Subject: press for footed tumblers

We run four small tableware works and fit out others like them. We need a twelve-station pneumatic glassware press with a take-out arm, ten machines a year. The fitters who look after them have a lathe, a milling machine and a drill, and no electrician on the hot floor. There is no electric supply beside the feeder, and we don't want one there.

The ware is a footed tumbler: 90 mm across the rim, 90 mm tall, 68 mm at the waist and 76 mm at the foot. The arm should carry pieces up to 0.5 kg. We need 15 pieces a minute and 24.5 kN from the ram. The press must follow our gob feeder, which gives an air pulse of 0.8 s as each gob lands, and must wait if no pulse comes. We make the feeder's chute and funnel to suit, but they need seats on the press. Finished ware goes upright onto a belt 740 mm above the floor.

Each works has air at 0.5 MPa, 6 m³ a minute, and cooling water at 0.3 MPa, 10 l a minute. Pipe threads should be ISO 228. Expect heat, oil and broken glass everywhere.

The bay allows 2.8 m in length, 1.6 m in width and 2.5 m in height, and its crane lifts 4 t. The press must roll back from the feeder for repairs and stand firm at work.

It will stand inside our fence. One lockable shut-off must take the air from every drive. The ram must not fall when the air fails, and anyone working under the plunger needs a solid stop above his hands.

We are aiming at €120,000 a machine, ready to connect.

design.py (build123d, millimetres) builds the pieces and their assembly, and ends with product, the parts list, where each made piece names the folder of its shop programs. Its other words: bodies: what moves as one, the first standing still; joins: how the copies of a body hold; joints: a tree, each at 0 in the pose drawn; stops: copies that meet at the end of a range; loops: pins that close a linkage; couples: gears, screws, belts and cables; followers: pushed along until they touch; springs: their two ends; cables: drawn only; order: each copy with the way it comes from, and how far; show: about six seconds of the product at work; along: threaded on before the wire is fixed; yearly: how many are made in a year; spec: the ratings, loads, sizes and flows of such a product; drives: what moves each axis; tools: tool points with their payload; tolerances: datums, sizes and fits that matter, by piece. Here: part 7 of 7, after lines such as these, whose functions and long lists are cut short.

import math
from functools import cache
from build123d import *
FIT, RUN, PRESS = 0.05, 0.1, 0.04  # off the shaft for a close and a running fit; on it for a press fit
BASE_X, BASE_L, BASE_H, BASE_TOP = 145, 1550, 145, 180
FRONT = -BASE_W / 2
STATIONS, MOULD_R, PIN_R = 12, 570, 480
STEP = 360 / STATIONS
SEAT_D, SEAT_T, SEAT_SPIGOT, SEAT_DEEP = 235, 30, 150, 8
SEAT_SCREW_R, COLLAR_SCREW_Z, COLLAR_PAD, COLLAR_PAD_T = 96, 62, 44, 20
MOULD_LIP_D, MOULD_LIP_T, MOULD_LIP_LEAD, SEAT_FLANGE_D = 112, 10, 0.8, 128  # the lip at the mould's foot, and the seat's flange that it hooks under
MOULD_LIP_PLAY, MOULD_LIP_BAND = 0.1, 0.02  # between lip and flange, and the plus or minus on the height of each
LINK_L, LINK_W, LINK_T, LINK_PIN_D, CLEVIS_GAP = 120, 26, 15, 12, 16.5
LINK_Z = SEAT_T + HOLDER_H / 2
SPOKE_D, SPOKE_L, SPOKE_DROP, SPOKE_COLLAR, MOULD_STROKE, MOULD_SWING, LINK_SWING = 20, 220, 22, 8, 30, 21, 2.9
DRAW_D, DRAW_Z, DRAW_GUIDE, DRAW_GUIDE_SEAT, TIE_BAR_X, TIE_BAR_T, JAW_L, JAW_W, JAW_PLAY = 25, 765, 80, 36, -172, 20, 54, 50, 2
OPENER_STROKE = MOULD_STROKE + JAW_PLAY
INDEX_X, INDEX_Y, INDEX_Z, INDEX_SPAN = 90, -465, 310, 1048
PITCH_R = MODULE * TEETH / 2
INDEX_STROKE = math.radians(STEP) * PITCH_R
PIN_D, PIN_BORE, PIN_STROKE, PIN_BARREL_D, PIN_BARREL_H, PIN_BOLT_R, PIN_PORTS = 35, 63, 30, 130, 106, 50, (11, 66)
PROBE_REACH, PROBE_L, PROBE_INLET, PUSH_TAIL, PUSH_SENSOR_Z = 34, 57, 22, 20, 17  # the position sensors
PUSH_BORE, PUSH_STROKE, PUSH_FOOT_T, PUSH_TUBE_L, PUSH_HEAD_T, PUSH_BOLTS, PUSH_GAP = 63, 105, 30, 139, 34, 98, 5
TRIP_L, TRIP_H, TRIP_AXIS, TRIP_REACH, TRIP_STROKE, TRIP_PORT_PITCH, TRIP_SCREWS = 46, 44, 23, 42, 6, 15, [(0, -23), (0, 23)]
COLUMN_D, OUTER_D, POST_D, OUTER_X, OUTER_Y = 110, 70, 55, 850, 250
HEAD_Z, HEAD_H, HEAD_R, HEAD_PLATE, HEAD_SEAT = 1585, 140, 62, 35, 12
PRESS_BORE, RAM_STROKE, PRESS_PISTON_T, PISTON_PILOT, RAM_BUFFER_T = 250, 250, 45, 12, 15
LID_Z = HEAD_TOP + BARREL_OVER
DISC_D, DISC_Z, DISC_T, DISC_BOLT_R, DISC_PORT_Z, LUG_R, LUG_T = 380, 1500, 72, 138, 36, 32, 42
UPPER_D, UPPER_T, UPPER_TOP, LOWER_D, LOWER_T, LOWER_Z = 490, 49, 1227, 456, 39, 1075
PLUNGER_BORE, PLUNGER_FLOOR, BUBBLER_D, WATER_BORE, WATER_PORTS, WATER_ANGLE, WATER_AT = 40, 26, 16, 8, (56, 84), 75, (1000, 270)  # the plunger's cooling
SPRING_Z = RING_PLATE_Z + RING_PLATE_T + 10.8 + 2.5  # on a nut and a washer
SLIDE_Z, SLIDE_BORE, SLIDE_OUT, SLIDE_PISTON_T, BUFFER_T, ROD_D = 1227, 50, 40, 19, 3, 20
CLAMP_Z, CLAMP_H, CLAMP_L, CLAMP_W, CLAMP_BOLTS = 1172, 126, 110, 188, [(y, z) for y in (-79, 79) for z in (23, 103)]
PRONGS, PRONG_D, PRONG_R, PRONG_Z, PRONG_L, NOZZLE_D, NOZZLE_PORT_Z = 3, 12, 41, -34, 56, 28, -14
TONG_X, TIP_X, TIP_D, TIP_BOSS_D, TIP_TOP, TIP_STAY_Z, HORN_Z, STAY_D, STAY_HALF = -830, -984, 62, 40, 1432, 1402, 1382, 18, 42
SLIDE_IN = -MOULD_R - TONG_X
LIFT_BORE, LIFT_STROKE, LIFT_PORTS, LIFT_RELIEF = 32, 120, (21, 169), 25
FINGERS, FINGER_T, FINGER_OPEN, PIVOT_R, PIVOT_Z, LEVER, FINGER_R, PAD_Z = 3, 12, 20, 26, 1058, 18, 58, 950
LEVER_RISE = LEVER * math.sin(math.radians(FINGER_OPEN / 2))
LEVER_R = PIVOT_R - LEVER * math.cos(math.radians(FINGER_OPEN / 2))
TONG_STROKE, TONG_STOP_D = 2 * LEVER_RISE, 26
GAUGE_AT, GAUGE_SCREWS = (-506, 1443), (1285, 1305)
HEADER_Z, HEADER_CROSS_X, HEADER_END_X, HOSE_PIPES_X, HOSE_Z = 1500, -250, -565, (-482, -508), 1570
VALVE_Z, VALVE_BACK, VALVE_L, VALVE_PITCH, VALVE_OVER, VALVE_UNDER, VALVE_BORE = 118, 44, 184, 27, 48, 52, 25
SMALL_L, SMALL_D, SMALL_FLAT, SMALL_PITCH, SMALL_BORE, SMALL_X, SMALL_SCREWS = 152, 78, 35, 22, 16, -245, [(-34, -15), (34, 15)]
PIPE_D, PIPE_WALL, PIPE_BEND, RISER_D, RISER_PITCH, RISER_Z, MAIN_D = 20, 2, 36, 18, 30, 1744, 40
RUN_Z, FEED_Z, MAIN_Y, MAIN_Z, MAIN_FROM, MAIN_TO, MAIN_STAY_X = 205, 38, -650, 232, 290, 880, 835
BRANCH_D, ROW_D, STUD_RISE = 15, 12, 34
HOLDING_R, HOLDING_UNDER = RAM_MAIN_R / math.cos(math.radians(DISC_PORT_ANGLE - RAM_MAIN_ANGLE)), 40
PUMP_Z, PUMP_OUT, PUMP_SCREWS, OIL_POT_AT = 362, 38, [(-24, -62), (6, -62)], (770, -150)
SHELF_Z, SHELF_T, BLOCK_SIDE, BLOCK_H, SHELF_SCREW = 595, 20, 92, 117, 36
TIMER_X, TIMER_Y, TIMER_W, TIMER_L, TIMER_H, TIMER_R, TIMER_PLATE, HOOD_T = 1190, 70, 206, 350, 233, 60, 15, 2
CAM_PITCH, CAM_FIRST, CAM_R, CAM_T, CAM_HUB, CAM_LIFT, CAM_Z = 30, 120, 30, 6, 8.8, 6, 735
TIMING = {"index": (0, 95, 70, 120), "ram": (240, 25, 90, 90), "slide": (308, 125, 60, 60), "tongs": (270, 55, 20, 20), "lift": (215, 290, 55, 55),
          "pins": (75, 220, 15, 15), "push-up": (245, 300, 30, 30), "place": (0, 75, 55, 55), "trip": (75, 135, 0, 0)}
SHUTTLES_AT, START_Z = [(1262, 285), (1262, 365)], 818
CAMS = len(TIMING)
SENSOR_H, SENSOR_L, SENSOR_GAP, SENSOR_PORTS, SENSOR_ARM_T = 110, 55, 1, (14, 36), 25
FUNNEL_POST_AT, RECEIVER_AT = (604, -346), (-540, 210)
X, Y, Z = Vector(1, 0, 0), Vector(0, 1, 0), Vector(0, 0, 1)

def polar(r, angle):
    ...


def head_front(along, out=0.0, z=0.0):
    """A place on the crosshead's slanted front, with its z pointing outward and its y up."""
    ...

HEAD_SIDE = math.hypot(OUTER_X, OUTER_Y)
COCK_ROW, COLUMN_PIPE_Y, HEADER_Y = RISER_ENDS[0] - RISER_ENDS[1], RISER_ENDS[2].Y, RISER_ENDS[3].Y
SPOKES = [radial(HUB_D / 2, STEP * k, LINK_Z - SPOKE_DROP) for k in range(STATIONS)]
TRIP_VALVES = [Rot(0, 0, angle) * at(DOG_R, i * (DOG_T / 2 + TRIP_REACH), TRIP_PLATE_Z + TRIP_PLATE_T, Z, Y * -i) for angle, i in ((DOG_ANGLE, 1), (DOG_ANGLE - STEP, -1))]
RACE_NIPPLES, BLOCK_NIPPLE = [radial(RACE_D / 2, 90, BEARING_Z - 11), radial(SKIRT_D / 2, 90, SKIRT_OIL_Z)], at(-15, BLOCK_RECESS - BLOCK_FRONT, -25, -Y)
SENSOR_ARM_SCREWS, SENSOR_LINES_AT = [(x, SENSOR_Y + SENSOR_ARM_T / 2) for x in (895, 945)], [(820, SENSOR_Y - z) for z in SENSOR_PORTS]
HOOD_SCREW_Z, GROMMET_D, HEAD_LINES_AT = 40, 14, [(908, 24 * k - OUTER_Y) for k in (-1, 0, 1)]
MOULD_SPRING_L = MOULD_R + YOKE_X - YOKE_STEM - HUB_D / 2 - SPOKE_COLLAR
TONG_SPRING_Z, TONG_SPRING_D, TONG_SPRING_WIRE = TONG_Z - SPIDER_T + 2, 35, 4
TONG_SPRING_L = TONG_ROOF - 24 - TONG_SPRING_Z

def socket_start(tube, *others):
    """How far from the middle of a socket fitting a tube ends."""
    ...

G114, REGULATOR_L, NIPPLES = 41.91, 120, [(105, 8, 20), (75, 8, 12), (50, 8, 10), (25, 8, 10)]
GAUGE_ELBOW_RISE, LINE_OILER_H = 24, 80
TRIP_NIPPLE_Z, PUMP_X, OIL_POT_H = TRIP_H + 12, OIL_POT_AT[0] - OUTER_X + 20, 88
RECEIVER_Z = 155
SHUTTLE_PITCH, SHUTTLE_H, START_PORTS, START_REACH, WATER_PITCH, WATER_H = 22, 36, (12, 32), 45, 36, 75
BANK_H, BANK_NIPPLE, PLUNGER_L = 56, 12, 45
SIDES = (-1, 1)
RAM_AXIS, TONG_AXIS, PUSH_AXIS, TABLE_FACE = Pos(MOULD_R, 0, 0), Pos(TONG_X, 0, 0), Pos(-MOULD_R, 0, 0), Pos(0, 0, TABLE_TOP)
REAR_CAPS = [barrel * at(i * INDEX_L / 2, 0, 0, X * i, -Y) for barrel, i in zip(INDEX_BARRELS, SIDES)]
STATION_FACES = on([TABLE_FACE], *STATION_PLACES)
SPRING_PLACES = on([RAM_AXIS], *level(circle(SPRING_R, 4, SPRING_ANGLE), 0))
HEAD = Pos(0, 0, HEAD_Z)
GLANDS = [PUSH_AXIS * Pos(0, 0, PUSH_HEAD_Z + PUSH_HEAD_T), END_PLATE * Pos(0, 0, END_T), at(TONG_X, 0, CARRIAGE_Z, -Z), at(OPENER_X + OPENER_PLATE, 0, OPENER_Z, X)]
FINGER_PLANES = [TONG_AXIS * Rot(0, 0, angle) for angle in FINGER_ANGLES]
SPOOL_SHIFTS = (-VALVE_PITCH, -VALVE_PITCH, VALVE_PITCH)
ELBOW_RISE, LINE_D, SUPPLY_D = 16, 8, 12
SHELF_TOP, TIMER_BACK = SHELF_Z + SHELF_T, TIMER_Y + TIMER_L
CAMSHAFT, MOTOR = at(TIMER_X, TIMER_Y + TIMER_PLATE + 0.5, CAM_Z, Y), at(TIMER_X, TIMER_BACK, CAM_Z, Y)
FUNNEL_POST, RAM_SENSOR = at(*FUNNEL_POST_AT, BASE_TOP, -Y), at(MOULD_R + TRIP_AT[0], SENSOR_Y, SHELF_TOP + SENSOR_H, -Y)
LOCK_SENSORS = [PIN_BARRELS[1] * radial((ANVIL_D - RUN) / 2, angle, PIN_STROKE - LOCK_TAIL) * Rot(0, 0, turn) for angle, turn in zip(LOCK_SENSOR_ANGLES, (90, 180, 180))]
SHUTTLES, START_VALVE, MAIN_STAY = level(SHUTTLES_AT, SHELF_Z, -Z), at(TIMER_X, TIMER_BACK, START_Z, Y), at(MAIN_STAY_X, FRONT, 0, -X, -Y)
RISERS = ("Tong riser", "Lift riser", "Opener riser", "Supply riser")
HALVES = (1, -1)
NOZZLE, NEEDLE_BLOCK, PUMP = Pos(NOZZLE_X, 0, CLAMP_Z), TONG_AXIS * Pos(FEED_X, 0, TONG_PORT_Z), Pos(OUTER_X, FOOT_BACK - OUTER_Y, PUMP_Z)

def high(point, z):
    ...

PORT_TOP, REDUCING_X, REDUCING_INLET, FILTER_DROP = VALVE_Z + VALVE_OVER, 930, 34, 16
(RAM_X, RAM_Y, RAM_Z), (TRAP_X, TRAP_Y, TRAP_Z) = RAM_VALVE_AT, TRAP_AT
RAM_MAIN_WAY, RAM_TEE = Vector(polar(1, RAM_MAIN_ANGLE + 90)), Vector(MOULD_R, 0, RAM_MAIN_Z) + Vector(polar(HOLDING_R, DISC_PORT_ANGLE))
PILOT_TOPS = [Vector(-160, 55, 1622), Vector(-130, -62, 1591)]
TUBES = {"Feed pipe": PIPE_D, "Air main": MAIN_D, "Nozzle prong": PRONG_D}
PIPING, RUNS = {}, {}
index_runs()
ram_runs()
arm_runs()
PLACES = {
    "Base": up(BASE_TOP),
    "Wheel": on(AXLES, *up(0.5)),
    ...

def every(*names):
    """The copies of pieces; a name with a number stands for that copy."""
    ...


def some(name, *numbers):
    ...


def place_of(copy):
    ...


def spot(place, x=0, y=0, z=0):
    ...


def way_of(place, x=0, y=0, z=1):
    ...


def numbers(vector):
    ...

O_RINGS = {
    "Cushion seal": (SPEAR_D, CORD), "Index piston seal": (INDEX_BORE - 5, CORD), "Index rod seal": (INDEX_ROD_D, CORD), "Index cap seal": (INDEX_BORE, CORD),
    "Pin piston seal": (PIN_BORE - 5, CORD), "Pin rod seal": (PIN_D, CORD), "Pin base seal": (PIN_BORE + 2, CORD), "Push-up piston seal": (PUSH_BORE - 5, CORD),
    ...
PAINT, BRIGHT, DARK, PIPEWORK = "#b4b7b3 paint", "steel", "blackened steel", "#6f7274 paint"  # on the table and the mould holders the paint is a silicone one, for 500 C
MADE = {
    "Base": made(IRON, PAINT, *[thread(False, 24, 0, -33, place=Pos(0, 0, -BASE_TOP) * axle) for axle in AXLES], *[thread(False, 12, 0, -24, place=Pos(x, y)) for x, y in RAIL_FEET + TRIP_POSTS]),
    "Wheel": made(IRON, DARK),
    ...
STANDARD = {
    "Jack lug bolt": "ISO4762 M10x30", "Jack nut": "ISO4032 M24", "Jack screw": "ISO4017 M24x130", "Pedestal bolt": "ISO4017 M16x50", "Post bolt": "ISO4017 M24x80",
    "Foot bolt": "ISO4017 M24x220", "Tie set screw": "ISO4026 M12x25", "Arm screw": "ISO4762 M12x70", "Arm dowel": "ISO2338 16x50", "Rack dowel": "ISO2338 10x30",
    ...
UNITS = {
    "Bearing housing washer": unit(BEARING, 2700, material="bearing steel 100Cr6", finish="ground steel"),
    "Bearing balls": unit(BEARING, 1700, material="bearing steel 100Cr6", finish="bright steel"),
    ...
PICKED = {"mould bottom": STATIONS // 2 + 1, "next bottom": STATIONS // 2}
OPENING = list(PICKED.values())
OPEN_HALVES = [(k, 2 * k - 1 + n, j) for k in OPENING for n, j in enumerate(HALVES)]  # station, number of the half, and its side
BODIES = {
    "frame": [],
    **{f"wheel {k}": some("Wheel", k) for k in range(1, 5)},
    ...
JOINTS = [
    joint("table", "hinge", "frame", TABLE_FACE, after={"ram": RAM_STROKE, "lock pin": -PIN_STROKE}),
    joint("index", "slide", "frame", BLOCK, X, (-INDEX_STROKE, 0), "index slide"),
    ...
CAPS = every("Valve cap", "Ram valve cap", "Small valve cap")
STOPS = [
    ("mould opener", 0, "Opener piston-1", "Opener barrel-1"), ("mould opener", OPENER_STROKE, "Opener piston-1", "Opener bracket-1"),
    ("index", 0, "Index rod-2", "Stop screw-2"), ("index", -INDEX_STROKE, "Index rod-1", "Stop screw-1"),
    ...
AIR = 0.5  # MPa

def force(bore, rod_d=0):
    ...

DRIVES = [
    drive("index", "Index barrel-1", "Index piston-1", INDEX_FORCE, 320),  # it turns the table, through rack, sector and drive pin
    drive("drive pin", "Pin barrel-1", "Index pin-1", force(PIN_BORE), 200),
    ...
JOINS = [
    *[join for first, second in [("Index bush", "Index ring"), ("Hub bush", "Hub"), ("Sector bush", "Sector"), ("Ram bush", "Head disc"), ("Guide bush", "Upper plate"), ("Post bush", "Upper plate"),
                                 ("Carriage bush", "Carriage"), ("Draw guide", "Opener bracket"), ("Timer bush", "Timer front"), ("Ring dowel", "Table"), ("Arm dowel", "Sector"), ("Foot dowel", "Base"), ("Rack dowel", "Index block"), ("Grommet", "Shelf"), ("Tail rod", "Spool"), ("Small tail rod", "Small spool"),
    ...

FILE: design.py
# ---------------------------------------------------------------- air and water lines
# There are no electrics. Works air, 6 m3/min, comes through the inlet valve and the regulator at 0.5 MPa (0.6 at most); the press takes 3.5 on the mean, and the ram 4.4 while it moves.
# The inlet valve is the emergency stop: it dumps the air of every drive, while the holding valve keeps the ram up and a spring keeps the tongs shut. It fills them again slowly, and the timer stays at stop.
#   air main        -> the two index valves -> throttles -> both index cylinders; the receiver on it takes up the pulses of the small cylinders
#   supply hose     -> ram valve -> throttle, filter, press regulator, top of the piston; and throttle, holding valve, underside of the piston
#   supply riser    -> dry air -> header -> needle and cooling nozzle (0.13 m3/min at most), gauge, the underside of the lift piston, and through a line oiler the small valve
#   receiver        -> trip valve 1, which the band's dog holds in from the end of the step until the sector swings back -> cocks, throttles -> mould opener
#   timer supply    -> valve bank, and the start valve's hold and jog
#   valve 1 -> pilots of the index valves; the line for the step runs through the ram sensor, the push-up's sensor and trip valve 2, so that the table waits until plunger and rod are clear and the sector is back
#   valve 2 -> pilots of the ram valve; the line for the downstroke runs through a sensor of the lock pin, so that the ram waits until the table is locked
#   valve 3 -> pilots of the small valve -> slide cylinder      valve 4 -> tongs open, and on the way back the oil pump
#   valve 5 or 8 -> shuttle valve 1 -> lift down, on the piston's full face
#   valve 6 -> drive pin in and lock pin out; on the way back the drive pin's line runs through the lock pin's second sensor, so that it holds a late table until that is locked
#   valve 7 -> push-up; the line for the upstroke runs through a third sensor of the lock pin, so that the rod never rises into a moving table
#   valve 9 or the feeder's trip -> shuttle valve 2 -> start valve -> air motor. The motor is set a little faster than the feeder, and valve 9 stops it once a turn, with the ram up;
#   the feeder's pulse of 0.8 s, given as the gob lands, carries it on. With no pulse the press stays at the end of its cycle. The feeder's line ends at the shuttle valve's free nipple.
#   works water, 6 l/min at 0.3 MPa -> water valve -> plunger holder -> bubbler tube -> plunger -> back to the water valve
# A timer valve gives air at its right outlet while its plunger is up, and at its left one while it is down; the right outlet of 9, the left ones of 5 and 8, and one of trip valve 2 are plugged.


def line(*corners, d=LINE_D, finish="copper"):
    """Soft tube on the frame, bent by hand round corners."""
    points, radius = [Vector(p) for p in corners], 3.5 * d
    through = [(points[0], points[1] - points[0])]
    for a, b, c in zip(points, points[1:], points[2:]):
        into, out = (b - a).normalized(), (c - b).normalized()
        reach = max(radius * math.tan(math.radians(into.get_angle(out)) / 2), d)
        through += [(b - into * reach, into), (b + out * reach, out)]
    through.append((points[-1], points[-1] - points[-2]))
    return {"d": d, "finish": finish, "through": [["frame", numbers(p), numbers(way.normalized())] for p, way in through]}


def hose(*stations, d=LINE_D):
    return {"d": d, "finish": "black rubber", "through": [[body, numbers(Vector(p)), numbers(Vector(way).normalized())] for body, p, way in stations]}


def mouth(copy, side=1, beyond=0):
    """Where a line leaves a fitting, or a point beyond it."""
    if "fitting" in copy:
        return spot(place_of(copy), z=1.65 * (SUPPLY_D if "Supply" in copy else PIPE_D if "Port" in copy else LINE_D) + beyond)
    return spot(place_of(copy), side * (1.65 * LINE_D + beyond), 0, ELBOW_RISE)


def leaving(copy, side=1):
    return mouth(copy, side, 1) - mouth(copy, side)


def outlet(cam, side):
    return Vector(TIMER_X + side * BANK_NIPPLE, CAM_FIRST + CAM_PITCH * (cam - 1), SHELF_Z - 4)


def drop(cam, side, x, z):
    """From a timer outlet, along under the shelf to x, and down to z."""
    start, run = outlet(cam, side), SHELF_Z - 48 - 8 * side
    return [start, high(start, run), (x, start.Y, run), (x, start.Y, z)]


def to_riser(cam, side, x, copy):
    end, way = mouth(copy), leaving(copy)
    return line(*drop(cam, side, x, end.Z), end + way * ((x - end.X) / way.X), end)


def to_pilot(x, y, tee):
    """Across the deck from y, down the base's front at x, and up into an index valve's pilot."""
    return (x, y, DECK_RUN + 14), (x, FRONT - 16, DECK_RUN + 14), (x, FRONT - 16, 70), high(mouth(tee), 70), mouth(tee, -1)


def socket(copy, way, pipe_d, beyond=0, d=LINE_D):
    """Where a soft line leaves the arm of a press fitting that points along its own way, or a point beyond it."""
    return spot(place_of(copy), *(way * (socket_start(d, pipe_d) + 0.65 * d + beyond)))


def trip_port(k, port_k, z):
    """A nipple of a trip valve, and the point at height z above it."""
    nipple_at = spot(TRIP_VALVES[k - 1], port_k * TRIP_PORT_PITCH, 0, TRIP_NIPPLE_Z)
    return [nipple_at, high(nipple_at, z)]


def to_deck(k, port_k, x, z):
    """From a trip valve, over to x and down to z."""
    start, top = trip_port(k, port_k, 378)
    return [start, top, (x, top.Y, top.Z), (x, top.Y, z)]


def over_head(k, z):
    """From under the shelf at height z, up beside the outer column, and under the crosshead's front edge to its nose."""
    under = lambda along: spot(HEAD * head_front(along, -9 * k, -5))
    return [(*HEAD_LINES_AT[k], z), (*HEAD_LINES_AT[k], 1490), under(HEAD_SIDE + 25 + 8 * k), under(130)]


def over(a, b, z, *between, **more):
    """Up from a, across at z, and down to b."""
    return line(a, high(a, z), *[high(p, z) for p in between], high(b, z), b, **more)


def nipple(k):
    return Vector(MAIN_TO + NIPPLES[k][0], MAIN_Y + 50, MAIN_Z + NIPPLES[k][1])


def into(k):
    """The end of a line that goes to a position sensor."""
    return [spot(PLACES["Position sensor"][k - 1], x, 0, PROBE_INLET) for x in (72, 22)]


def out_of(k):
    return [spot(PLACES["Position sensor"][k - 1], z=PROBE_L + z) for z in (0, 50)]


def shuttle(k, port_k):
    """A nipple of a shuttle valve: -1 and 1 are its inlets, front and back."""
    return Vector(*SHUTTLES_AT[k - 1], SHELF_Z - SHUTTLE_H) + Y * port_k * SHUTTLE_PITCH


def start_port(side, z, beyond=0):
    return spot(START_VALVE, side * (START_REACH + beyond), 0, z)


def joined(first, second):
    return {**second, "through": first["through"] + second["through"]}


def hose_top(k):
    return "frame", socket(f"Hose union-{k}", -Z, ROW_D), Z


BANK_ENDS = [Vector(TIMER_X, CAM_FIRST + y, SHELF_Z - 4) for y in (-11, CAM_PITCH * (CAMS - 1) + 11)]

SENSOR_OUT, SENSOR_IN = ([spot(RAM_SENSOR, 22, 0, z), Vector(x, y, RAM_SENSOR.position.Z)] for z, (x, y) in zip(SENSOR_PORTS, SENSOR_LINES_AT))
DECK_RUN, BACK_RUN, OIL_INLET = BASE_TOP + PUSH_SENSOR_Z, 212, spot(RACE_NIPPLES[0], z=10)
CABLES = [
    line(*drop(1, 1, 940, DECK_RUN + 14), (680, -120, DECK_RUN + 14), *to_pilot(500, -300, "Line tee-2")),
    line(*drop(1, -1, 1100, 0)[:3], (1040, SENSOR_IN[0].Y, SHELF_Z - 40), high(SENSOR_IN[1], SHELF_Z - 40), *SENSOR_IN[::-1]),
    line(*SENSOR_OUT, high(SENSOR_OUT[1], DECK_RUN), (640, -250, DECK_RUN), (into(4)[0].X + 20, -250, DECK_RUN), into(4)[0] + X * 20, into(4)[1]),
    line(out_of(4)[0], (-MOULD_R, -160, DECK_RUN), (-372, -160, 226), *to_deck(2, 0, -372, 226)[::-1]),
    line(*to_deck(2, -1, -358, DECK_RUN + 14), (-358, -300, DECK_RUN + 14), *to_pilot(200, -300, "Line tee-1")),
    line(*[spot(place_of("Holding valve-1"), 0, y, HOLDING_R - DISC_D / 2) for y in (-42, -208)], (REDUCING_X, TRAP_Y, DISC_Z + DISC_PORT_Z), (REDUCING_X, TRAP_Y, TRAP_Z - 75), d=6, finish="steel"),
    over(mouth("Line elbow-1"), mouth("Line tee-1"), 190, finish="steel"),
    over(mouth("Line elbow-2"), mouth("Line tee-2"), 174, (mouth("Line tee-1").X, mouth("Line tee-1").Y - 12), finish="steel"),
    hose(("frame", outlet(2, -1), -Z), ("frame", (1120, -40, 350), -Y), ("frame", (1190, -170, 362), X), ("frame", (1262, -190, 405), Z), ("frame", mouth("Line elbow-3"), -leaving("Line elbow-3"))),
    line(outlet(2, 1), high(outlet(2, 1), BACK_RUN), (outlet(2, 1).X, 500, BACK_RUN), (into(2)[1].X, 500, BACK_RUN), high(into(2)[1], BACK_RUN), into(2)[1]),
    joined(line(*out_of(2), (-170, 516, out_of(2)[0].Z), (-170, 516, BACK_RUN), (1230, 516, BACK_RUN), (1230, 200, BACK_RUN)), hose(("frame", (1240, -40, 330), (1, -1, 0)), ("frame", mouth("Line elbow-4"), Z))),
    to_riser(4, -1, 1005, "Block fitting-1"),
    line(*drop(3, 1, 1022, 470), (1022, HEAD_LINES_AT[1][1], 470), *over_head(1, 470), (0, -76, HEAD_Z - 5), socket("Branch elbow-2", X, BRANCH_D, 30), socket("Branch elbow-2", X, BRANCH_D), finish="steel"),
    line(*drop(3, -1, 985, 490), (985, HEAD_LINES_AT[2][1], 490), *over_head(2, 490), (0, -63, HEAD_Z - 5), (-80, -49, HEAD_Z - 12), PILOT_TOPS[0] - Y * 100, socket("Branch elbow-1", X, BRANCH_D), finish="steel"),
    line(*drop(4, 1, 1050, PUMP_Z), spot(PUMP, 1050 - OUTER_X, PUMP_OUT), spot(PUMP, 30, PUMP_OUT)),
    line((*OIL_POT_AT, SHELF_Z - OIL_POT_H), (*OIL_POT_AT, 470), spot(PUMP, PUMP_X, PUMP_OUT, 65), spot(PUMP, PUMP_X, PUMP_OUT, 40), d=6, finish="steel"),
    line(spot(PUMP, PUMP_X, PUMP_OUT, -40), spot(PUMP, PUMP_X, PUMP_OUT, -70), (400, -130, PUMP_Z - 70), (300, 230, OIL_INLET.Z), (0, 230, OIL_INLET.Z), OIL_INLET, d=4),
    line(*to_deck(1, 0, -310, 300), (RECEIVER_AT[0] + 100, -100, 300), (RECEIVER_AT[0] + 100, 40, BASE_TOP + RECEIVER_Z), (RECEIVER_AT[0] + 100, RECEIVER_AT[1] - 72, BASE_TOP + RECEIVER_Z)),
    line(*to_deck(1, -1, -285, 228), (560, -240, 228), (700, -165, 228), (1045, -165, 228), mouth("Block fitting-3", beyond=80), mouth("Block fitting-3")),
    line(*to_deck(1, 1, -335, 240), (550, -225, 240), (690, -150, 240), (908, -150, 240), *over_head(0, 240), (-35, -85, HEAD_Z - 5), socket("Branch elbow-3", X, BRANCH_D, 36), socket("Branch elbow-3", X, BRANCH_D), finish="steel"),
    over(outlet(5, 1), shuttle(1, -1), 515), over(outlet(8, 1), shuttle(1, 1), 515), over(outlet(9, -1), shuttle(2, -1), 500),
    line(shuttle(2, 0), high(shuttle(2, 0), 485), high(start_port(1, START_PORTS[1], 100), 485), start_port(1, START_PORTS[1], 100), start_port(1, START_PORTS[1])),
    line(start_port(-1, START_PORTS[1]), start_port(-1, START_PORTS[1], 50), (TIMER_X - 95, TIMER_BACK + 230, START_Z), spot(MOTOR, z=230), spot(MOTOR, z=165)),
    line(shuttle(1, 0), high(shuttle(1, 0), 455), (1030, SHUTTLES_AT[0][1], 455), (1030, SHUTTLES_AT[0][1], mouth("Block fitting-2").Z), mouth("Block fitting-2", beyond=90), mouth("Block fitting-2")),
    *[line(*drop(6, side, x, 190), (980, y, 190), (mouth(tee, 1, 70).X + 90, y, 190), (mouth(tee, 1, 70).X + 90, y, mouth(tee).Z), mouth(tee, 1, 70), mouth(tee)) for side, x, y, tee in ((-1, 1090, 350, "Line tee-3"), (1, 1104, 366, "Line tee-4"))],
    line(mouth("Line tee-3", -1), mouth("Line tee-3", -1, 55), *into(1)),
    hose(("frame", out_of(1)[0], way_of(LOCK_SENSORS[0])), ("frame", (-260, 170, 400), (-1, -1, 1)), ("frame", (-405, -20, 455), -Y), ("frame", (*polar(420, -145), 455), (1, -1.4, 0)),
         ("sector", mouth("Line elbow-6"), -leaving("Line elbow-6"))),
    hose(("frame", mouth("Line tee-4", -1), leaving("Line tee-4", -1)), ("frame", (-420, -20, 435), -Y), ("frame", (*polar(425, -145), 420), (1, -1.4, 0)), ("sector", mouth("Line elbow-5"), -leaving("Line elbow-5"))),
    line(*drop(7, 1, 1134, 196), (1000, 456, 196), (-300, 456, 196), high(into(3)[1], 196), into(3)[1]),
    line(*out_of(3), high(out_of(3)[1], 196), (out_of(3)[1].X, mouth("Needle elbow-1").Y, 196), mouth("Needle elbow-1")),
    line(*drop(7, -1, 1120, 186), (1000, 440, 186), (-430, 440, 186), (-430, mouth("Needle elbow-2").Y, 186), (-430, mouth("Needle elbow-2").Y, mouth("Needle elbow-2").Z), mouth("Needle elbow-2")),
    line(nipple(0), nipple(0) + Y * 55, (1085, -440, 250), (1095, -130, 250), high(mouth("Port fitting-3"), 250), mouth("Port fitting-3"), d=20, finish="black rubber"),
    hose(("frame", nipple(1), Y), ("frame", (1040, -520, 215), X), ("frame", (1115, -440, 200), Y), ("frame", mouth("Supply fitting-1", beyond=25), -leaving("Supply fitting-1")),
         ("frame", mouth("Supply fitting-1"), -leaving("Supply fitting-1")), d=SUPPLY_D),
    line(nipple(2), nipple(2) + Y * 50, (990, -490, 275), (1060, -430, 275), (1060, BANK_ENDS[1].Y + 30, 275), high(BANK_ENDS[1], 275), BANK_ENDS[1], d=10, finish="black rubber"),
    line(nipple(3), nipple(3) + Y * 40, (925, -510, 300), (1075, -470, 300), (1075, 480, 300), (0, 480, 300), (-200, RECEIVER_AT[1], BASE_TOP + RECEIVER_Z), (RECEIVER_AT[0] + 190, RECEIVER_AT[1], BASE_TOP + RECEIVER_Z), d=10, finish="black rubber"),
    line(BANK_ENDS[0], high(BANK_ENDS[0], 510), (1350, BANK_ENDS[0].Y, 510), high(start_port(1, START_PORTS[0], 115), 510), start_port(1, START_PORTS[0], 115), start_port(1, START_PORTS[0])),
    line(socket("Header cross-1", X, RISER_D, d=SUPPLY_D), (SMALL_X, 0, HEADER_Z), spot(place_of("Line oiler-1"), z=LINE_OILER_H + 1.65 * SUPPLY_D), d=SUPPLY_D, finish="steel"),
    line(socket("Header cross-1", Y, RISER_D), (HEADER_CROSS_X, HEADER_Y, 1440), (-272, HEADER_Y, 1380), (-272, HEADER_Y, CLAMP_Z + NOZZLE_PORT_Z), mouth("Needle elbow-3", 1, 45), mouth("Needle elbow-3"), finish="steel"),
    line(socket("Header tee-1", -Z, RISER_D), (HEADER_END_X, HEADER_Y, GAUGE_AT[1]), spot(place_of("Gauge elbow-1"), GAUGE_AT[0] - HEADER_END_X, 0, GAUGE_ELBOW_RISE + 6), spot(place_of("Gauge elbow-1"), 1.65 * LINE_D, 0, GAUGE_ELBOW_RISE), finish="steel"),
    *[over(mouth(f"Line fitting-{k}"), socket(f"Row elbow-{k}", X, ROW_D), 1398, finish="steel") for k in (1, 2)],
    hose(hose_top(2), ("frame", (-640, -10, 1640), (-1, 0, -0.45)), ("carriage", mouth("Line elbow-7"), -Z)),
    hose(hose_top(1), ("frame", (-660, 150, 1665), (-1, 0, -0.4)), ("tong head", mouth("Line fitting-3"), -Z)),
    hose(("frame", socket("Header tee-1", Z, RISER_D), Z), ("frame", (HEADER_END_X - 62, HEADER_Y, 1522), (-1, 0, -1.2)), ("carriage", (TONG_X + 60, HEADER_Y, 1350), -Z), ("carriage", mouth("Needle elbow-4"), -X)),
    *[hose(("ram", mouth(copy), leaving(copy)), ("frame", (770, y, z), (1, 0.3, 0)), ("frame", (WATER_AT[0] + side * WATER_PITCH / 2, WATER_AT[1], SHELF_TOP + WATER_H), -Z), d=SUPPLY_D)
      for copy, side, y, z in (("Supply fitting-2", 1, 470, 1080), ("Supply fitting-3", -1, 450, 1110))],
]


# ---------------------------------------------------------------- order of assembly


def put(*names, way=1, travel=80):
    """A step for each way that the copies come from: their own z (times way), or the vector way."""
    steps = []
    for name in names:
        ways = {}
        for copy in every(name) if isinstance(name, str) else name:
            ways.setdefault(tuple(numbers(way_of(place_of(copy)) * way if isinstance(way, int) else way)), []).append(copy)
        steps += [{"put": listed, "from": list(source), "travel": travel} for source, listed in ways.items()]
    return steps


def sidle(listed, travel, outward):
    """Copies that come in from the side, and then along their own z."""
    return [{"put": [copy], "path": [numbers(way_of(place_of(copy)) * travel), numbers(outward(place_of(copy).position))]} for copy in listed]


def aside(name, way, travel, *steps, then=None):
    arrival = {"path": [numbers(way * travel), numbers(then)]} if then else {"from": numbers(way), "travel": travel}
    return [{"group": name, "steps": [step for listed in steps for step in listed]}, {"put": ["@" + name], **arrival}]


def cap_steps(*numbered):
    caps, seals, screws = CAPS, every("Valve cap seal", "Small cap seal"), every("Valve cap screw", "Ram cap screw", "Small cap screw")
    return [step for k in numbered for step in put(seals[k - 1], travel=120) + aside(f"valve cap {k}", way_of(place_of(caps[k - 1])), 120, put(caps[k - 1]), put(f"Tail seal-{k}", travel=50)) + put(screws[4 * k - 4:4 * k], travel=60)]


def valve_steps(k):
    both = (2 * k - 1, 2 * k)
    return [*put(every("Valve body", "Ram valve body")[k - 1], f"Spool-{k}", way=X, travel=200), *put(some("Tail rod", *both), travel=120), *cap_steps(*both), *put(some("Silencer", *both))]


def run_steps(run, first=1, last=None):
    """The pipes and fittings of a run, each pushed onto the one before."""
    return [step for copy, way in RUNS[run][first:last] for step in put(copy, way=way or 1, travel=0.75 * TUBES[RUNS[run][1][0].rpartition("-")[0]])]


def index_valve_steps(k, supply, pilots):
    return [*valve_steps(k), *put(f"Port fitting-{k}", f"Outlet elbow-{k}", supply, pilots), *run_steps(f"rear {k}"), *run_steps(f"front {k}")]


def station_steps():
    """The yokes go on their spokes, the moulds are slid under their seats' flanges, the holders are hinged, and the links are slid into their clevises from the side."""
    firsts, seconds = range(1, 2 * STATIONS, 2), range(2, 2 * STATIONS + 1, 2)
    moulds, links = ([{"put": [copy], "path": [numbers(way_of(STATION_FACES[n // 2], 0, 34 * HALVES[n % 2], 0)), [0, 0, 80]]} for n, copy in enumerate(every(name))] for name in ("Mould", "Mould link"))
    return [*put("Spoke", travel=30), *put("Mould spring", travel=SPOKE_L), *[step for copy, spoke in zip(every("Mould yoke"), SPOKES) for step in put(copy, way=way_of(spoke), travel=110)],
            *put("Yoke roller", "Mould seat", "Seat screw"), *put("Mould bottom", travel=150), *moulds, *put(*[some("Mould holder", *half) for half in (firsts, seconds)], "Hinge pin", way=Z, travel=150),
            *put("Holder screw", travel=30), *links, *put("Knuckle pin", "Yoke pin")]


def pin_steps(k, *fittings):
    return aside(f"pin cylinder {k}", Z, 140, put(f"Pin barrel-{k}", f"Pin rod seal-{k}"), put(f"Pin base seal-{k}", way=-1), aside(f"pin {k}", -Z, 150, put(f"Index pin-{k}", f"Pin piston seal-{k}", travel=110), put(*fittings)))


def gland_steps(k, travel):
    return aside(f"gland {k}", way_of(GLANDS[k - 1]), travel, put(f"Gland-{k}", f"Gland seal-{k}", f"Gland wiper-{k}"))


ORDER = [
    *put("Base", travel=100),  # on trestles, until the bolts under its deck are tight
    *put("Pedestal", "Pedestal bolt", "Column foot", "Guide post", "Anvil shim", "Anvil"), *put("Funnel post", "Main stay", way=Z), *put("Main stay screw"),
    *put("Trip post", "Trip plate", "Trip plate screw", travel=40),
    *aside("lock stand", Z, 80, put("Lock stand"), put(some("Position sensor", 1, 2, 3), travel=45)),
    *aside("sector", Z, 140, put("Sector"), put("Sector bush", way=-1), put("Trip band", "Band screw", travel=150)),
    *aside("race plate", Z, 120, put("Race plate"), put("Grease nipple-1", "Oil inlet", travel=20)), *put("Race screw", travel=120), {"put": every("Bearing housing washer", "Bearing balls"), "from": [0, 0, 1], "travel": 60},
    *put("Centre column", "Outer column", travel=380), *put("Post bolt", "Foot bolt", "Funnel post screw", travel=280),
    *put("Wheel", "Axle", travel=100), *put(some("Jack lug", 1, 2), way=-Y), *put(some("Jack lug", 3, 4), way=Y), *put("Jack lug bolt", "Jack nut"), *put("Jack screw", travel=160),
    *put("Anvil tie", travel=1260), *put("Tie set screw", "Funnel bolt", "Bar post", "Slide bar"), *put("Bar screw", travel=130),
    *aside("index drive", Z, 200,
           put("Index block", "Rack dowel", "Grease nipple-2"), put("Rack", way=Y), put("Rack screw", travel=120), put("Index rod"),
           *[aside(f"front cap {k}", X * i, 520, put(f"Front cap-{k}", f"Index rod seal-{k}"), put(f"Cushion seal-{k}", f"Index cap seal-{k}", way=-1)) for k, i in zip((1, 2), SIDES)],
           put("Index piston", "Index piston seal", travel=120), put("Index barrel-1", way=-X, travel=300), put("Index barrel-2", way=X, travel=300),
           put(some("Index cap seal", 3, 4)), *[aside(f"rear cap {k}", X * i, 80, put(f"Rear cap-{k}"), put(f"Cushion seal-{k + 2}", way=-1)) for k, i in zip((1, 2), SIDES)],
           put(some("Index cap screw", *range(9, 17)), "Stop nut"), sidle(some("Index cap screw", *range(1, 9)), 45, lambda p: Y * math.copysign(150, p.Y - INDEX_Y)), put("Stop screw", "Cushion needle", travel=150)),
    *put("Index foot screw", "Foot dowel", travel=220), *put("Rail post", "Curved rail", "Rail screw", "Pin arm", "Arm dowel", "Arm screw"),
    *pin_steps(1), *pin_steps(2, "Flag nut", "Flag screw"), *put("Pin barrel screw", travel=130), *put(some("Line elbow", 5, 6), some("Line tee", 3, 4), travel=25),
    *put("Push-up foot", "Push-up end seal-1", "Push-up barrel", "Push-up pillar"),
    *aside("push-up piston", Z, 160, put("Push-up piston", "Push-up piston seal", "Push-up rod")),
    *put("Push-up end seal-2", "Push-up head", travel=180), *gland_steps(1, 150), *put("Push-up screw", travel=240), *put(some("Needle elbow", 1, 2), travel=25), *put("Position sensor-4", travel=45),
    *put("Receiver", "Receiver screw", travel=260), *put("Oil pump", way=Y, travel=30), *put("Pump screw", travel=40),
    *[{"put": [f"Trip valve-{k}", f"Trip plunger-{k}"], "from": [0, 0, 1], "travel": 60} for k in (1, 2)], *put("Trip valve screw"),
    *aside("table", Z, 1150,
           put("Table", "Hub", "Hub bush", "Hub screw", travel=150), put("Bearing shaft washer"), aside("index ring", -Z, 60, put("Index ring", "Index bush")), put("Ring screw", "Ring dowel"),
           station_steps()),
    *put("Hub cover", travel=950), *put("Cover set screw", "Collar screw", "Pointer", "Pointer screw", "Oiler", "Hose eye", "Column stud"),
    *aside("mould opener", Z, 80,
           put("Opener bracket", "Draw guide"), gland_steps(4, 40), aside("opener piston", -X, 160, put("Opener piston", "Opener piston seal", "Opener rod")), put("Opener end seal", "Opener barrel", "Opener screw"),
           aside("draw rod", -X, 200, put("Opener hook", "Draw rod")), put("Tie bar", "Tie bar nut")),
    *put("Opener foot screw"),
    *put("Shelf block", "Shelf collar", travel=1150), *put("Shelf set screw", travel=30),
    *aside("shelf", Z, 1180,
           put("Shelf", "Grommet"), put("Apron", way=-Z), put(some("Shelf screw", 7, 8)),
           [{"put": every("Valve bank", "Valve plunger"), "from": [0, 0, 1], "travel": 60}], put("Bank screw", "Timer front", "Sensor arm", way=Z), put("Timer bush", "Ram sensor"),
           aside("camshaft", Y, 16.5, put("Camshaft"), *[put(f"Cam-{k}", way=Y, travel=260) + put(f"Cam set screw-{k}", travel=20) for k in range(1, 2 * CAMS + 1)], then=Z * 200),
           put("Timer back", way=Y), put("Under screw"), [{"put": every("Air motor", "Motor shaft"), "from": [0, 1, 0], "travel": 60}], put("Motor screw", "Shaft set screw"),
           put("Start valve", "Start valve screw", "Shuttle valve", "Shuttle screw", "Water valve", "Water valve screw", "Oil pot"), put("Safety pin", travel=120),
           put("Timer hood", way=Z, travel=260), put("Hood screw", travel=25)),
    *put(some("Shelf screw", *range(1, 7)), travel=50),
    *aside("take-out", -X, 150,
           put("Slide body"), put("Slide barrel", travel=340), put("Slide end seal-1"), put("Arm clamp", way=X), put("Slide body screw", travel=90),
           aside("slide piston", -X, 100, put("Slide piston-1", "Slide piston seal-1", "Slide buffer"), put("Slide rod", way=-1)), put("Slide end seal-2", "End plate", travel=420), put("End plate screw", travel=50), gland_steps(2, 370),
           aside("small valve", Z, 60, put("Small valve body", "Small spool", "Small tail rod", travel=140), cap_steps(7, 8), put("Ball knob", some("Line fitting", 1, 2), "Pilot elbow")), put("Small valve screw", "Line oiler", travel=100),
           put("Rod lug-1", way=-Y), put("Rod lug-2", way=Y), put("Lug screw", some("Stud elbow", 1, 2)), run_steps("row 1"), run_steps("row 2"), put("Column clip", way=-1), put("Column clip screw"),
           aside("nozzle", -Z, 30, put("Cooling nozzle"), *[put(copy, way=way_of(place_of(copy), 1, 0, 0), travel=20) for copy in every("Nozzle prong")], put("Needle elbow-3")),
           aside("tong head", -X, 50,
                 put("Carriage", "Carriage bush"), gland_steps(3, 40), aside("lift rod", Z, 240, put("Lift rod", "Lift piston seal")), put("Lift plug", "Needle elbow-4", "Line elbow-7"),
                 put("Tong barrel", way=-1), put("Hex nipple", "Needle block", some("Needle", 1, 2), way=-X, travel=20), put("Feed tube", "Line fitting-3"),
                 aside("tong piston", -Z, 100, put("Tong piston", "Tong piston seal")), put("Tong spring", "Tong spider", way=-1), put("Spider screw"),
                 *[aside(f"finger {k}", way_of(plane, 1, 0, 0), 60, put(f"Finger-{k}"), put(f"Finger pad-{k}", f"Pad facing-{k}", way=-1, travel=20), put(f"Pad screw-{k}")) + put(f"Finger pin-{k}", travel=40)
                   for k, plane in enumerate(FINGER_PLANES, 1)]),
           put("Track rod", travel=740), put("Tip block", way=-X), put("Track set screw", "Tip set screw", "Lifting eye", "Gauge post", "Gauge post screw", "Gauge", "Gauge elbow")),
    *put("Clamp cap", way=X), *put("Clamp screw"),
    *aside("crosshead", Z, 900,
           put("Crosshead"), put("Press barrel", travel=130), put("Flange screw", travel=220), put("Barrel seal"),
           aside("head disc", -Z, 150, put("Head disc"), aside("ram bush", -Z, 120, put("Ram bush", "Ram seal")), put("Guide rod", way=-1), put("Guide top nut", "Holding valve")), put("Disc screw", travel=160),
           aside("ram", Z, 940, put("Ram", "Press piston", "Press piston seal")),
           aside("lid", Z, 40, put("Cylinder lid", "Adjuster seal", "Lid elbow")), put("Pillar"), aside("adjuster", Z, 80, put("Adjuster", "Ram buffer")), put("Top plate", "Top plate screw", "Ring nut", travel=230),
           aside("upper plate", -Z, 230, put("Upper plate", "Guide bush", "Post bush")), put("Ram nut", "Lower plate", way=-1, travel=170),
           aside("plunger holder", -Z, 170, put("Plunger holder"), put("Plunger seal", way=-1), put("Bubbler tube", some("Supply fitting", 2, 3))),
           put("Guide buffer", "Guide washer", "Guide stop nut", "Trip rod"), put("Plunger", way=-1, travel=330),
           aside("ring plate", -Z, 500, put("Forming ring", "Ring plate", "Forming ring screw", "Spring rod"), put("Spring lock nut", "Spring washer", "Cage spring", travel=320)),
           sidle(every("Spring top nut"), 25, lambda p: (Vector(p.X - MOULD_R, p.Y)) * 2), put("Nameplate", "Nameplate screw", "Chute bracket", "Bracket bolt"), put("Pipe clip", way=way_of(head_front(0))), put("Clip screw"),
           put("Stay bracket", way=-X), put("Stay bracket screw")),
    *put("Column nut", "Crosshead bolt", travel=200),
    *[step for k, j in zip((1, 2), SIDES) for step in aside(f"stay {k}", Y * j, 40, put(f"Stay-{k}"), put(f"Stay eye-{k}", f"Stay eye-{k + 2}", way=-1))], *put("Stay bolt", travel=60),
    *run_steps("Inward pipe"), *run_steps("Outward pipe"),
    *aside("header", -Y, 30, put("Header pipe"), put("Pipe ring", way=X, travel=200), put("Header tee", way=-X), run_steps("header", 2)),
    *aside("closing line", -Y, 60, run_steps("closing", 0)), *aside("opening line", -Y, 60, run_steps("opening", 0, -1)),
    *put("Riser block", travel=50),
    *put("Riser block screw", some("Riser fitting", 1, 2, 3, 4), "Block fitting", "Supply fitting-1", travel=70),
    *[step for run in RISERS for step in aside(run.lower(), Z, 70, run_steps(run, 1, None if run == "Opener riser" else -1))],
    *aside("cocks", -Z, 60, put("Cock body", some("Riser fitting", 5, 6), some("Needle", 3, 4), some("Stud elbow", 3, 4)), run_steps("Lift pipe"), run_steps("Tong pipe"), then=Y * 300),
    *aside("ram main", -Z, 30, put("Ram tee"), run_steps("ram main"), run_steps("dirt leg"), then=RAM_MAIN_WAY * 600),
    *aside("return line", -Z, 20, run_steps("return", 0, -1)),
    *aside("press line", Z, 60, run_steps("press", 0), put("Press regulator", "Dirt trap", way=-X), run_steps("loop", 1, -1)),
    *aside("ram valve", -Z, 120, valve_steps(3), put("Port fitting-3", some("Line elbow", 3, 4))), *put("Ram valve screw"),
    *aside("front pipework", -Y, 150,
           index_valve_steps(1, "Supply tee", some("Line elbow", 1, 2)), run_steps("drain"), run_steps("cross", 1, -1),
           aside("right valve", X, 60, index_valve_steps(2, "Supply elbow", some("Line tee", 1, 2))), put("Feed pipe"),
           put("Reducer", way=X, travel=20), put("Air main", way=X, travel=40), put("Regulator", "Inlet valve", way=X)),
    *put("Valve screw"), *put("Main cap", way=-Y), *put("Main cap screw"),
]

# One turn of the timer: the ram lifts while the tongs set the last piece down; the table steps and locks; the mould at the take-out opens; the ram presses again while the tongs take the next piece from the push-up.
STROKES = {"index": [("index", 0, -INDEX_STROKE)], "ram": [("ram", RAM_STROKE, 0)], "slide": [("take-out slide", SLIDE_IN, -SLIDE_OUT)], "tongs": [("tongs", -TONG_STROKE, 0)],
           "lift": [("tong lift", 0, -LIFT_STROKE)], "place": [("tong lift", 0, -LIFT_STROKE)], "pins": [("lock pin", 0, -PIN_STROKE)], "push-up": [("push-up", 0, PUSH_STROKE)]}
SHIFTS = {"index": [("spool 1", 0, -VALVE_PITCH), ("spool 2", 0, -VALVE_PITCH)], "ram": [("spool 3", VALVE_PITCH, 0)], "slide": [("small spool", SMALL_PITCH, 0)]}
SHIFT_TIME, OPEN_TIME, SHOW_SECONDS = 10, 20, 6
PINS_IN, PINS_BACK, PIN_TIME, _ = TIMING["pins"]
_, STEP_FROM, _, STEP_TIME = TIMING["index"]
MOVES = [*[(*stroke, TIMING[cam]) for cam, listed in STROKES.items() for stroke in listed],
         *[(*shift, (*TIMING[cam][:2], SHIFT_TIME, SHIFT_TIME)) for cam, listed in SHIFTS.items() for shift in listed],
         ("drive pin", 0, PIN_STROKE, (PINS_IN, PINS_BACK + PIN_TIME, PIN_TIME, PIN_TIME))]  # it leaves when the lock pin is home


def share(angle, start, back, out, home):
    """How much of a first stroke is done when the timer stands at angle."""
    since, window = (angle - start) % 360, (back - start) % 360
    return min(1, since / out) if since <= window else max(0, 1 - (since - window) / home)


def pose(angle):
    drawn = OPENER_STROKE * min(1, max(0, (angle - STEP_FROM - STEP_TIME) / OPEN_TIME))
    values = {"timer": angle, "table": STEP * min(1, max(0, (angle - STEP_FROM) / STEP_TIME)), "mould opener": drawn, f"yoke {PICKED['next bottom']}": min(0, JAW_PLAY - drawn)}
    for name, rest, work, timing in MOVES:
        values[name] = values.get(name, rest) + (work - rest) * share(angle, *timing)
    return {name: round(value, 3) for name, value in values.items()}


OPENER_MARKS = [STEP_FROM + STEP_TIME + OPEN_TIME * drawn / OPENER_STROKE for drawn in (JAW_PLAY, OPENER_STROKE)]
MARKS = sorted({0, 360, *OPENER_MARKS, *[mark % 360 for *_, (start, back, out, home) in MOVES for mark in (start, start + out, back, back + home)]})
SHOW = [{"move": {name: value for name, value in pose(b).items() if value != pose(a)[name]}, "seconds": round(SHOW_SECONDS * (b - a) / 360, 2), "steady": True} for a, b in zip(MARKS, MARKS[1:])]


def lip_band(height, *datums):
    """The mould's lip and the seat's flange are each measured from the face on which the two stand together."""
    r = (MOULD_LIP_D + SEAT_FLANGE_D) / 4
    return {"datums": [[0, r, SEAT_T], *datums], "features": [{"at": [0, r, SEAT_T + height], "place": MOULD_LIP_BAND}]}


product = {  # the press has no guards of its own: it works inside the shop's fence
    "name": "Twelve-station pneumatic glassware press with take-out arm",
    "yearly": 10,
    "pieces": {
        **{name: {"folder": name.lower().replace(" ", "_").replace("-", "_"), **entry} for name, entry in MADE.items()},
        **{name: {"bought": size, "finish": DARK} for name, size in STANDARD.items()},
        **{name: {"bought": f"ORING {bore}x{cord}"} for name, (bore, cord) in O_RINGS.items()},
        **UNITS,
    },
    "bodies": BODIES,
    "joins": JOINS,
    "joints": JOINTS,
    "stops": [{"joint": name, "at": round(value, 3), "between": [a, b]} for name, value, a, b in STOPS],
    "couples": [{"follows": "sector", "drive": "index", "ratio": math.degrees(1 / PITCH_R), "between": ["Sector-1", "Rack-1"]}],
    "loops": [{"between": ["tong piston", f"finger {k}"], "type": "slot", "at": numbers(spot(plane, LEVER_R, 0, PIVOT_Z + LEVER_RISE)), "axis": numbers(way_of(plane, 0, -1, 0)), "along": numbers(way_of(plane, 1, 0, 0))}
              for k, plane in enumerate(FINGER_PLANES, 1)]
    + [{"between": [f"link {n}", f"mould half {n}"], "at": numbers(spot(place_of(f"Mould link-{n}"), LINK_L)), "axis": [0, 0, 1]} for _, n, _ in OPEN_HALVES],

    "followers": [{"joint": "ring plate", "between": ["Forming ring-1", *some("Mould", 1, 2, 2 * STATIONS - 1, 2 * STATIONS)], "toward": -1},
                  *[{"joint": f"yoke {k}", "between": [f"Yoke roller-{k}", "Opener hook-1"], "toward": 1} for k in OPENING],
                  *[{"joint": f"trip {k}", "between": [f"Trip plunger-{k}", "Trip band-1"], "toward": 1} for k in (1, 2)],
                  *[{"joint": name, "between": [f"Mould bottom-{k}", "Push-up rod-1"], "toward": -1} for name, k in PICKED.items()],
                  *[{"joint": f"plunger {k}", "between": [f"Valve plunger-{k}", *some("Cam", 2 * k - 1, 2 * k)], "toward": 1} for k in range(1, CAMS + 1)]],
    "springs": [*[{"copy": f"Cage spring-{k}", "from": ["ring plate", numbers(spot(place, z=SPRING_Z))], "to": ["ram", numbers(spot(place, z=LOWER_Z))]} for k, place in enumerate(SPRING_PLACES, 1)],
                *[{"copy": f"Mould spring-{k}", "from": ["table", numbers(spot(place))], "to": [f"yoke {k}" if k in OPENING else "table", numbers(spot(place, z=MOULD_SPRING_L))]} for k, place in enumerate(PLACES["Mould spring"], 1)],
                {"copy": "Tong spring-1", "from": ["tong head", [TONG_X, 0, TONG_SPRING_Z]], "to": ["tong piston", [TONG_X, 0, TONG_SPRING_Z + TONG_SPRING_L]]}],
    "drives": DRIVES,
    "tools": [{"on": "Tong spider-1", "at": [TONG_X, 0, PAD_Z], "payload_kg": 0.5}],
    "cables": CABLES,
    "order": ORDER,
    "tolerances": {"Mould": lip_band(MOULD_LIP_T, [SEAT_FLANGE_D / 2, 0, LINK_Z]),  # datum B is the joint face
                   "Mould seat": lip_band(MOULD_LIP_T + MOULD_LIP_PLAY, [(SEAT_SPIGOT - RUN) / 2, 0, -SEAT_DEEP / 2], [0, SEAT_SCREW_R, SEAT_T / 2]),  # B is the spigot, C a screw hole
                   "together": [["Index ring", "Table"], ["Index barrel", "Base"]]},  # screwed tight, then drilled and reamed through both for the dowels, and marked as pairs
    "show": SHOW,
    "spec": {"grams": 2900000,
             "loads": [{"on": "Plunger-1", "newtons": force(PRESS_BORE), "way": [0, 0, 1]}, {"in": "Press barrel-1", "bar": 10 * AIR}],
             "flows": [{"of": "air", "bar": 10 * AIR, "in": numbers(spot(place_of(source), z=depth)), "out": numbers(room), "open": {f"spool {k}": 0}, "shut": {f"spool {k}": SPOOL_SHIFTS[k - 1]}, "bore": bore}
                       for k, source, depth, room, bore in ((1, "Inlet valve-1", 215, spot(REAR_CAPS[0], 18, 0, 20), 6), (3, "Port fitting-3", 10, spot(RAM_AXIS, 90, 0, LID_Z - 50), 10))]
             + [{"of": "water", "bar": 3, "in": numbers(spot(place_of("Supply fitting-3"), z=5)), "out": numbers(spot(place_of("Supply fitting-2"), z=5)), "bore": 6}]},
}
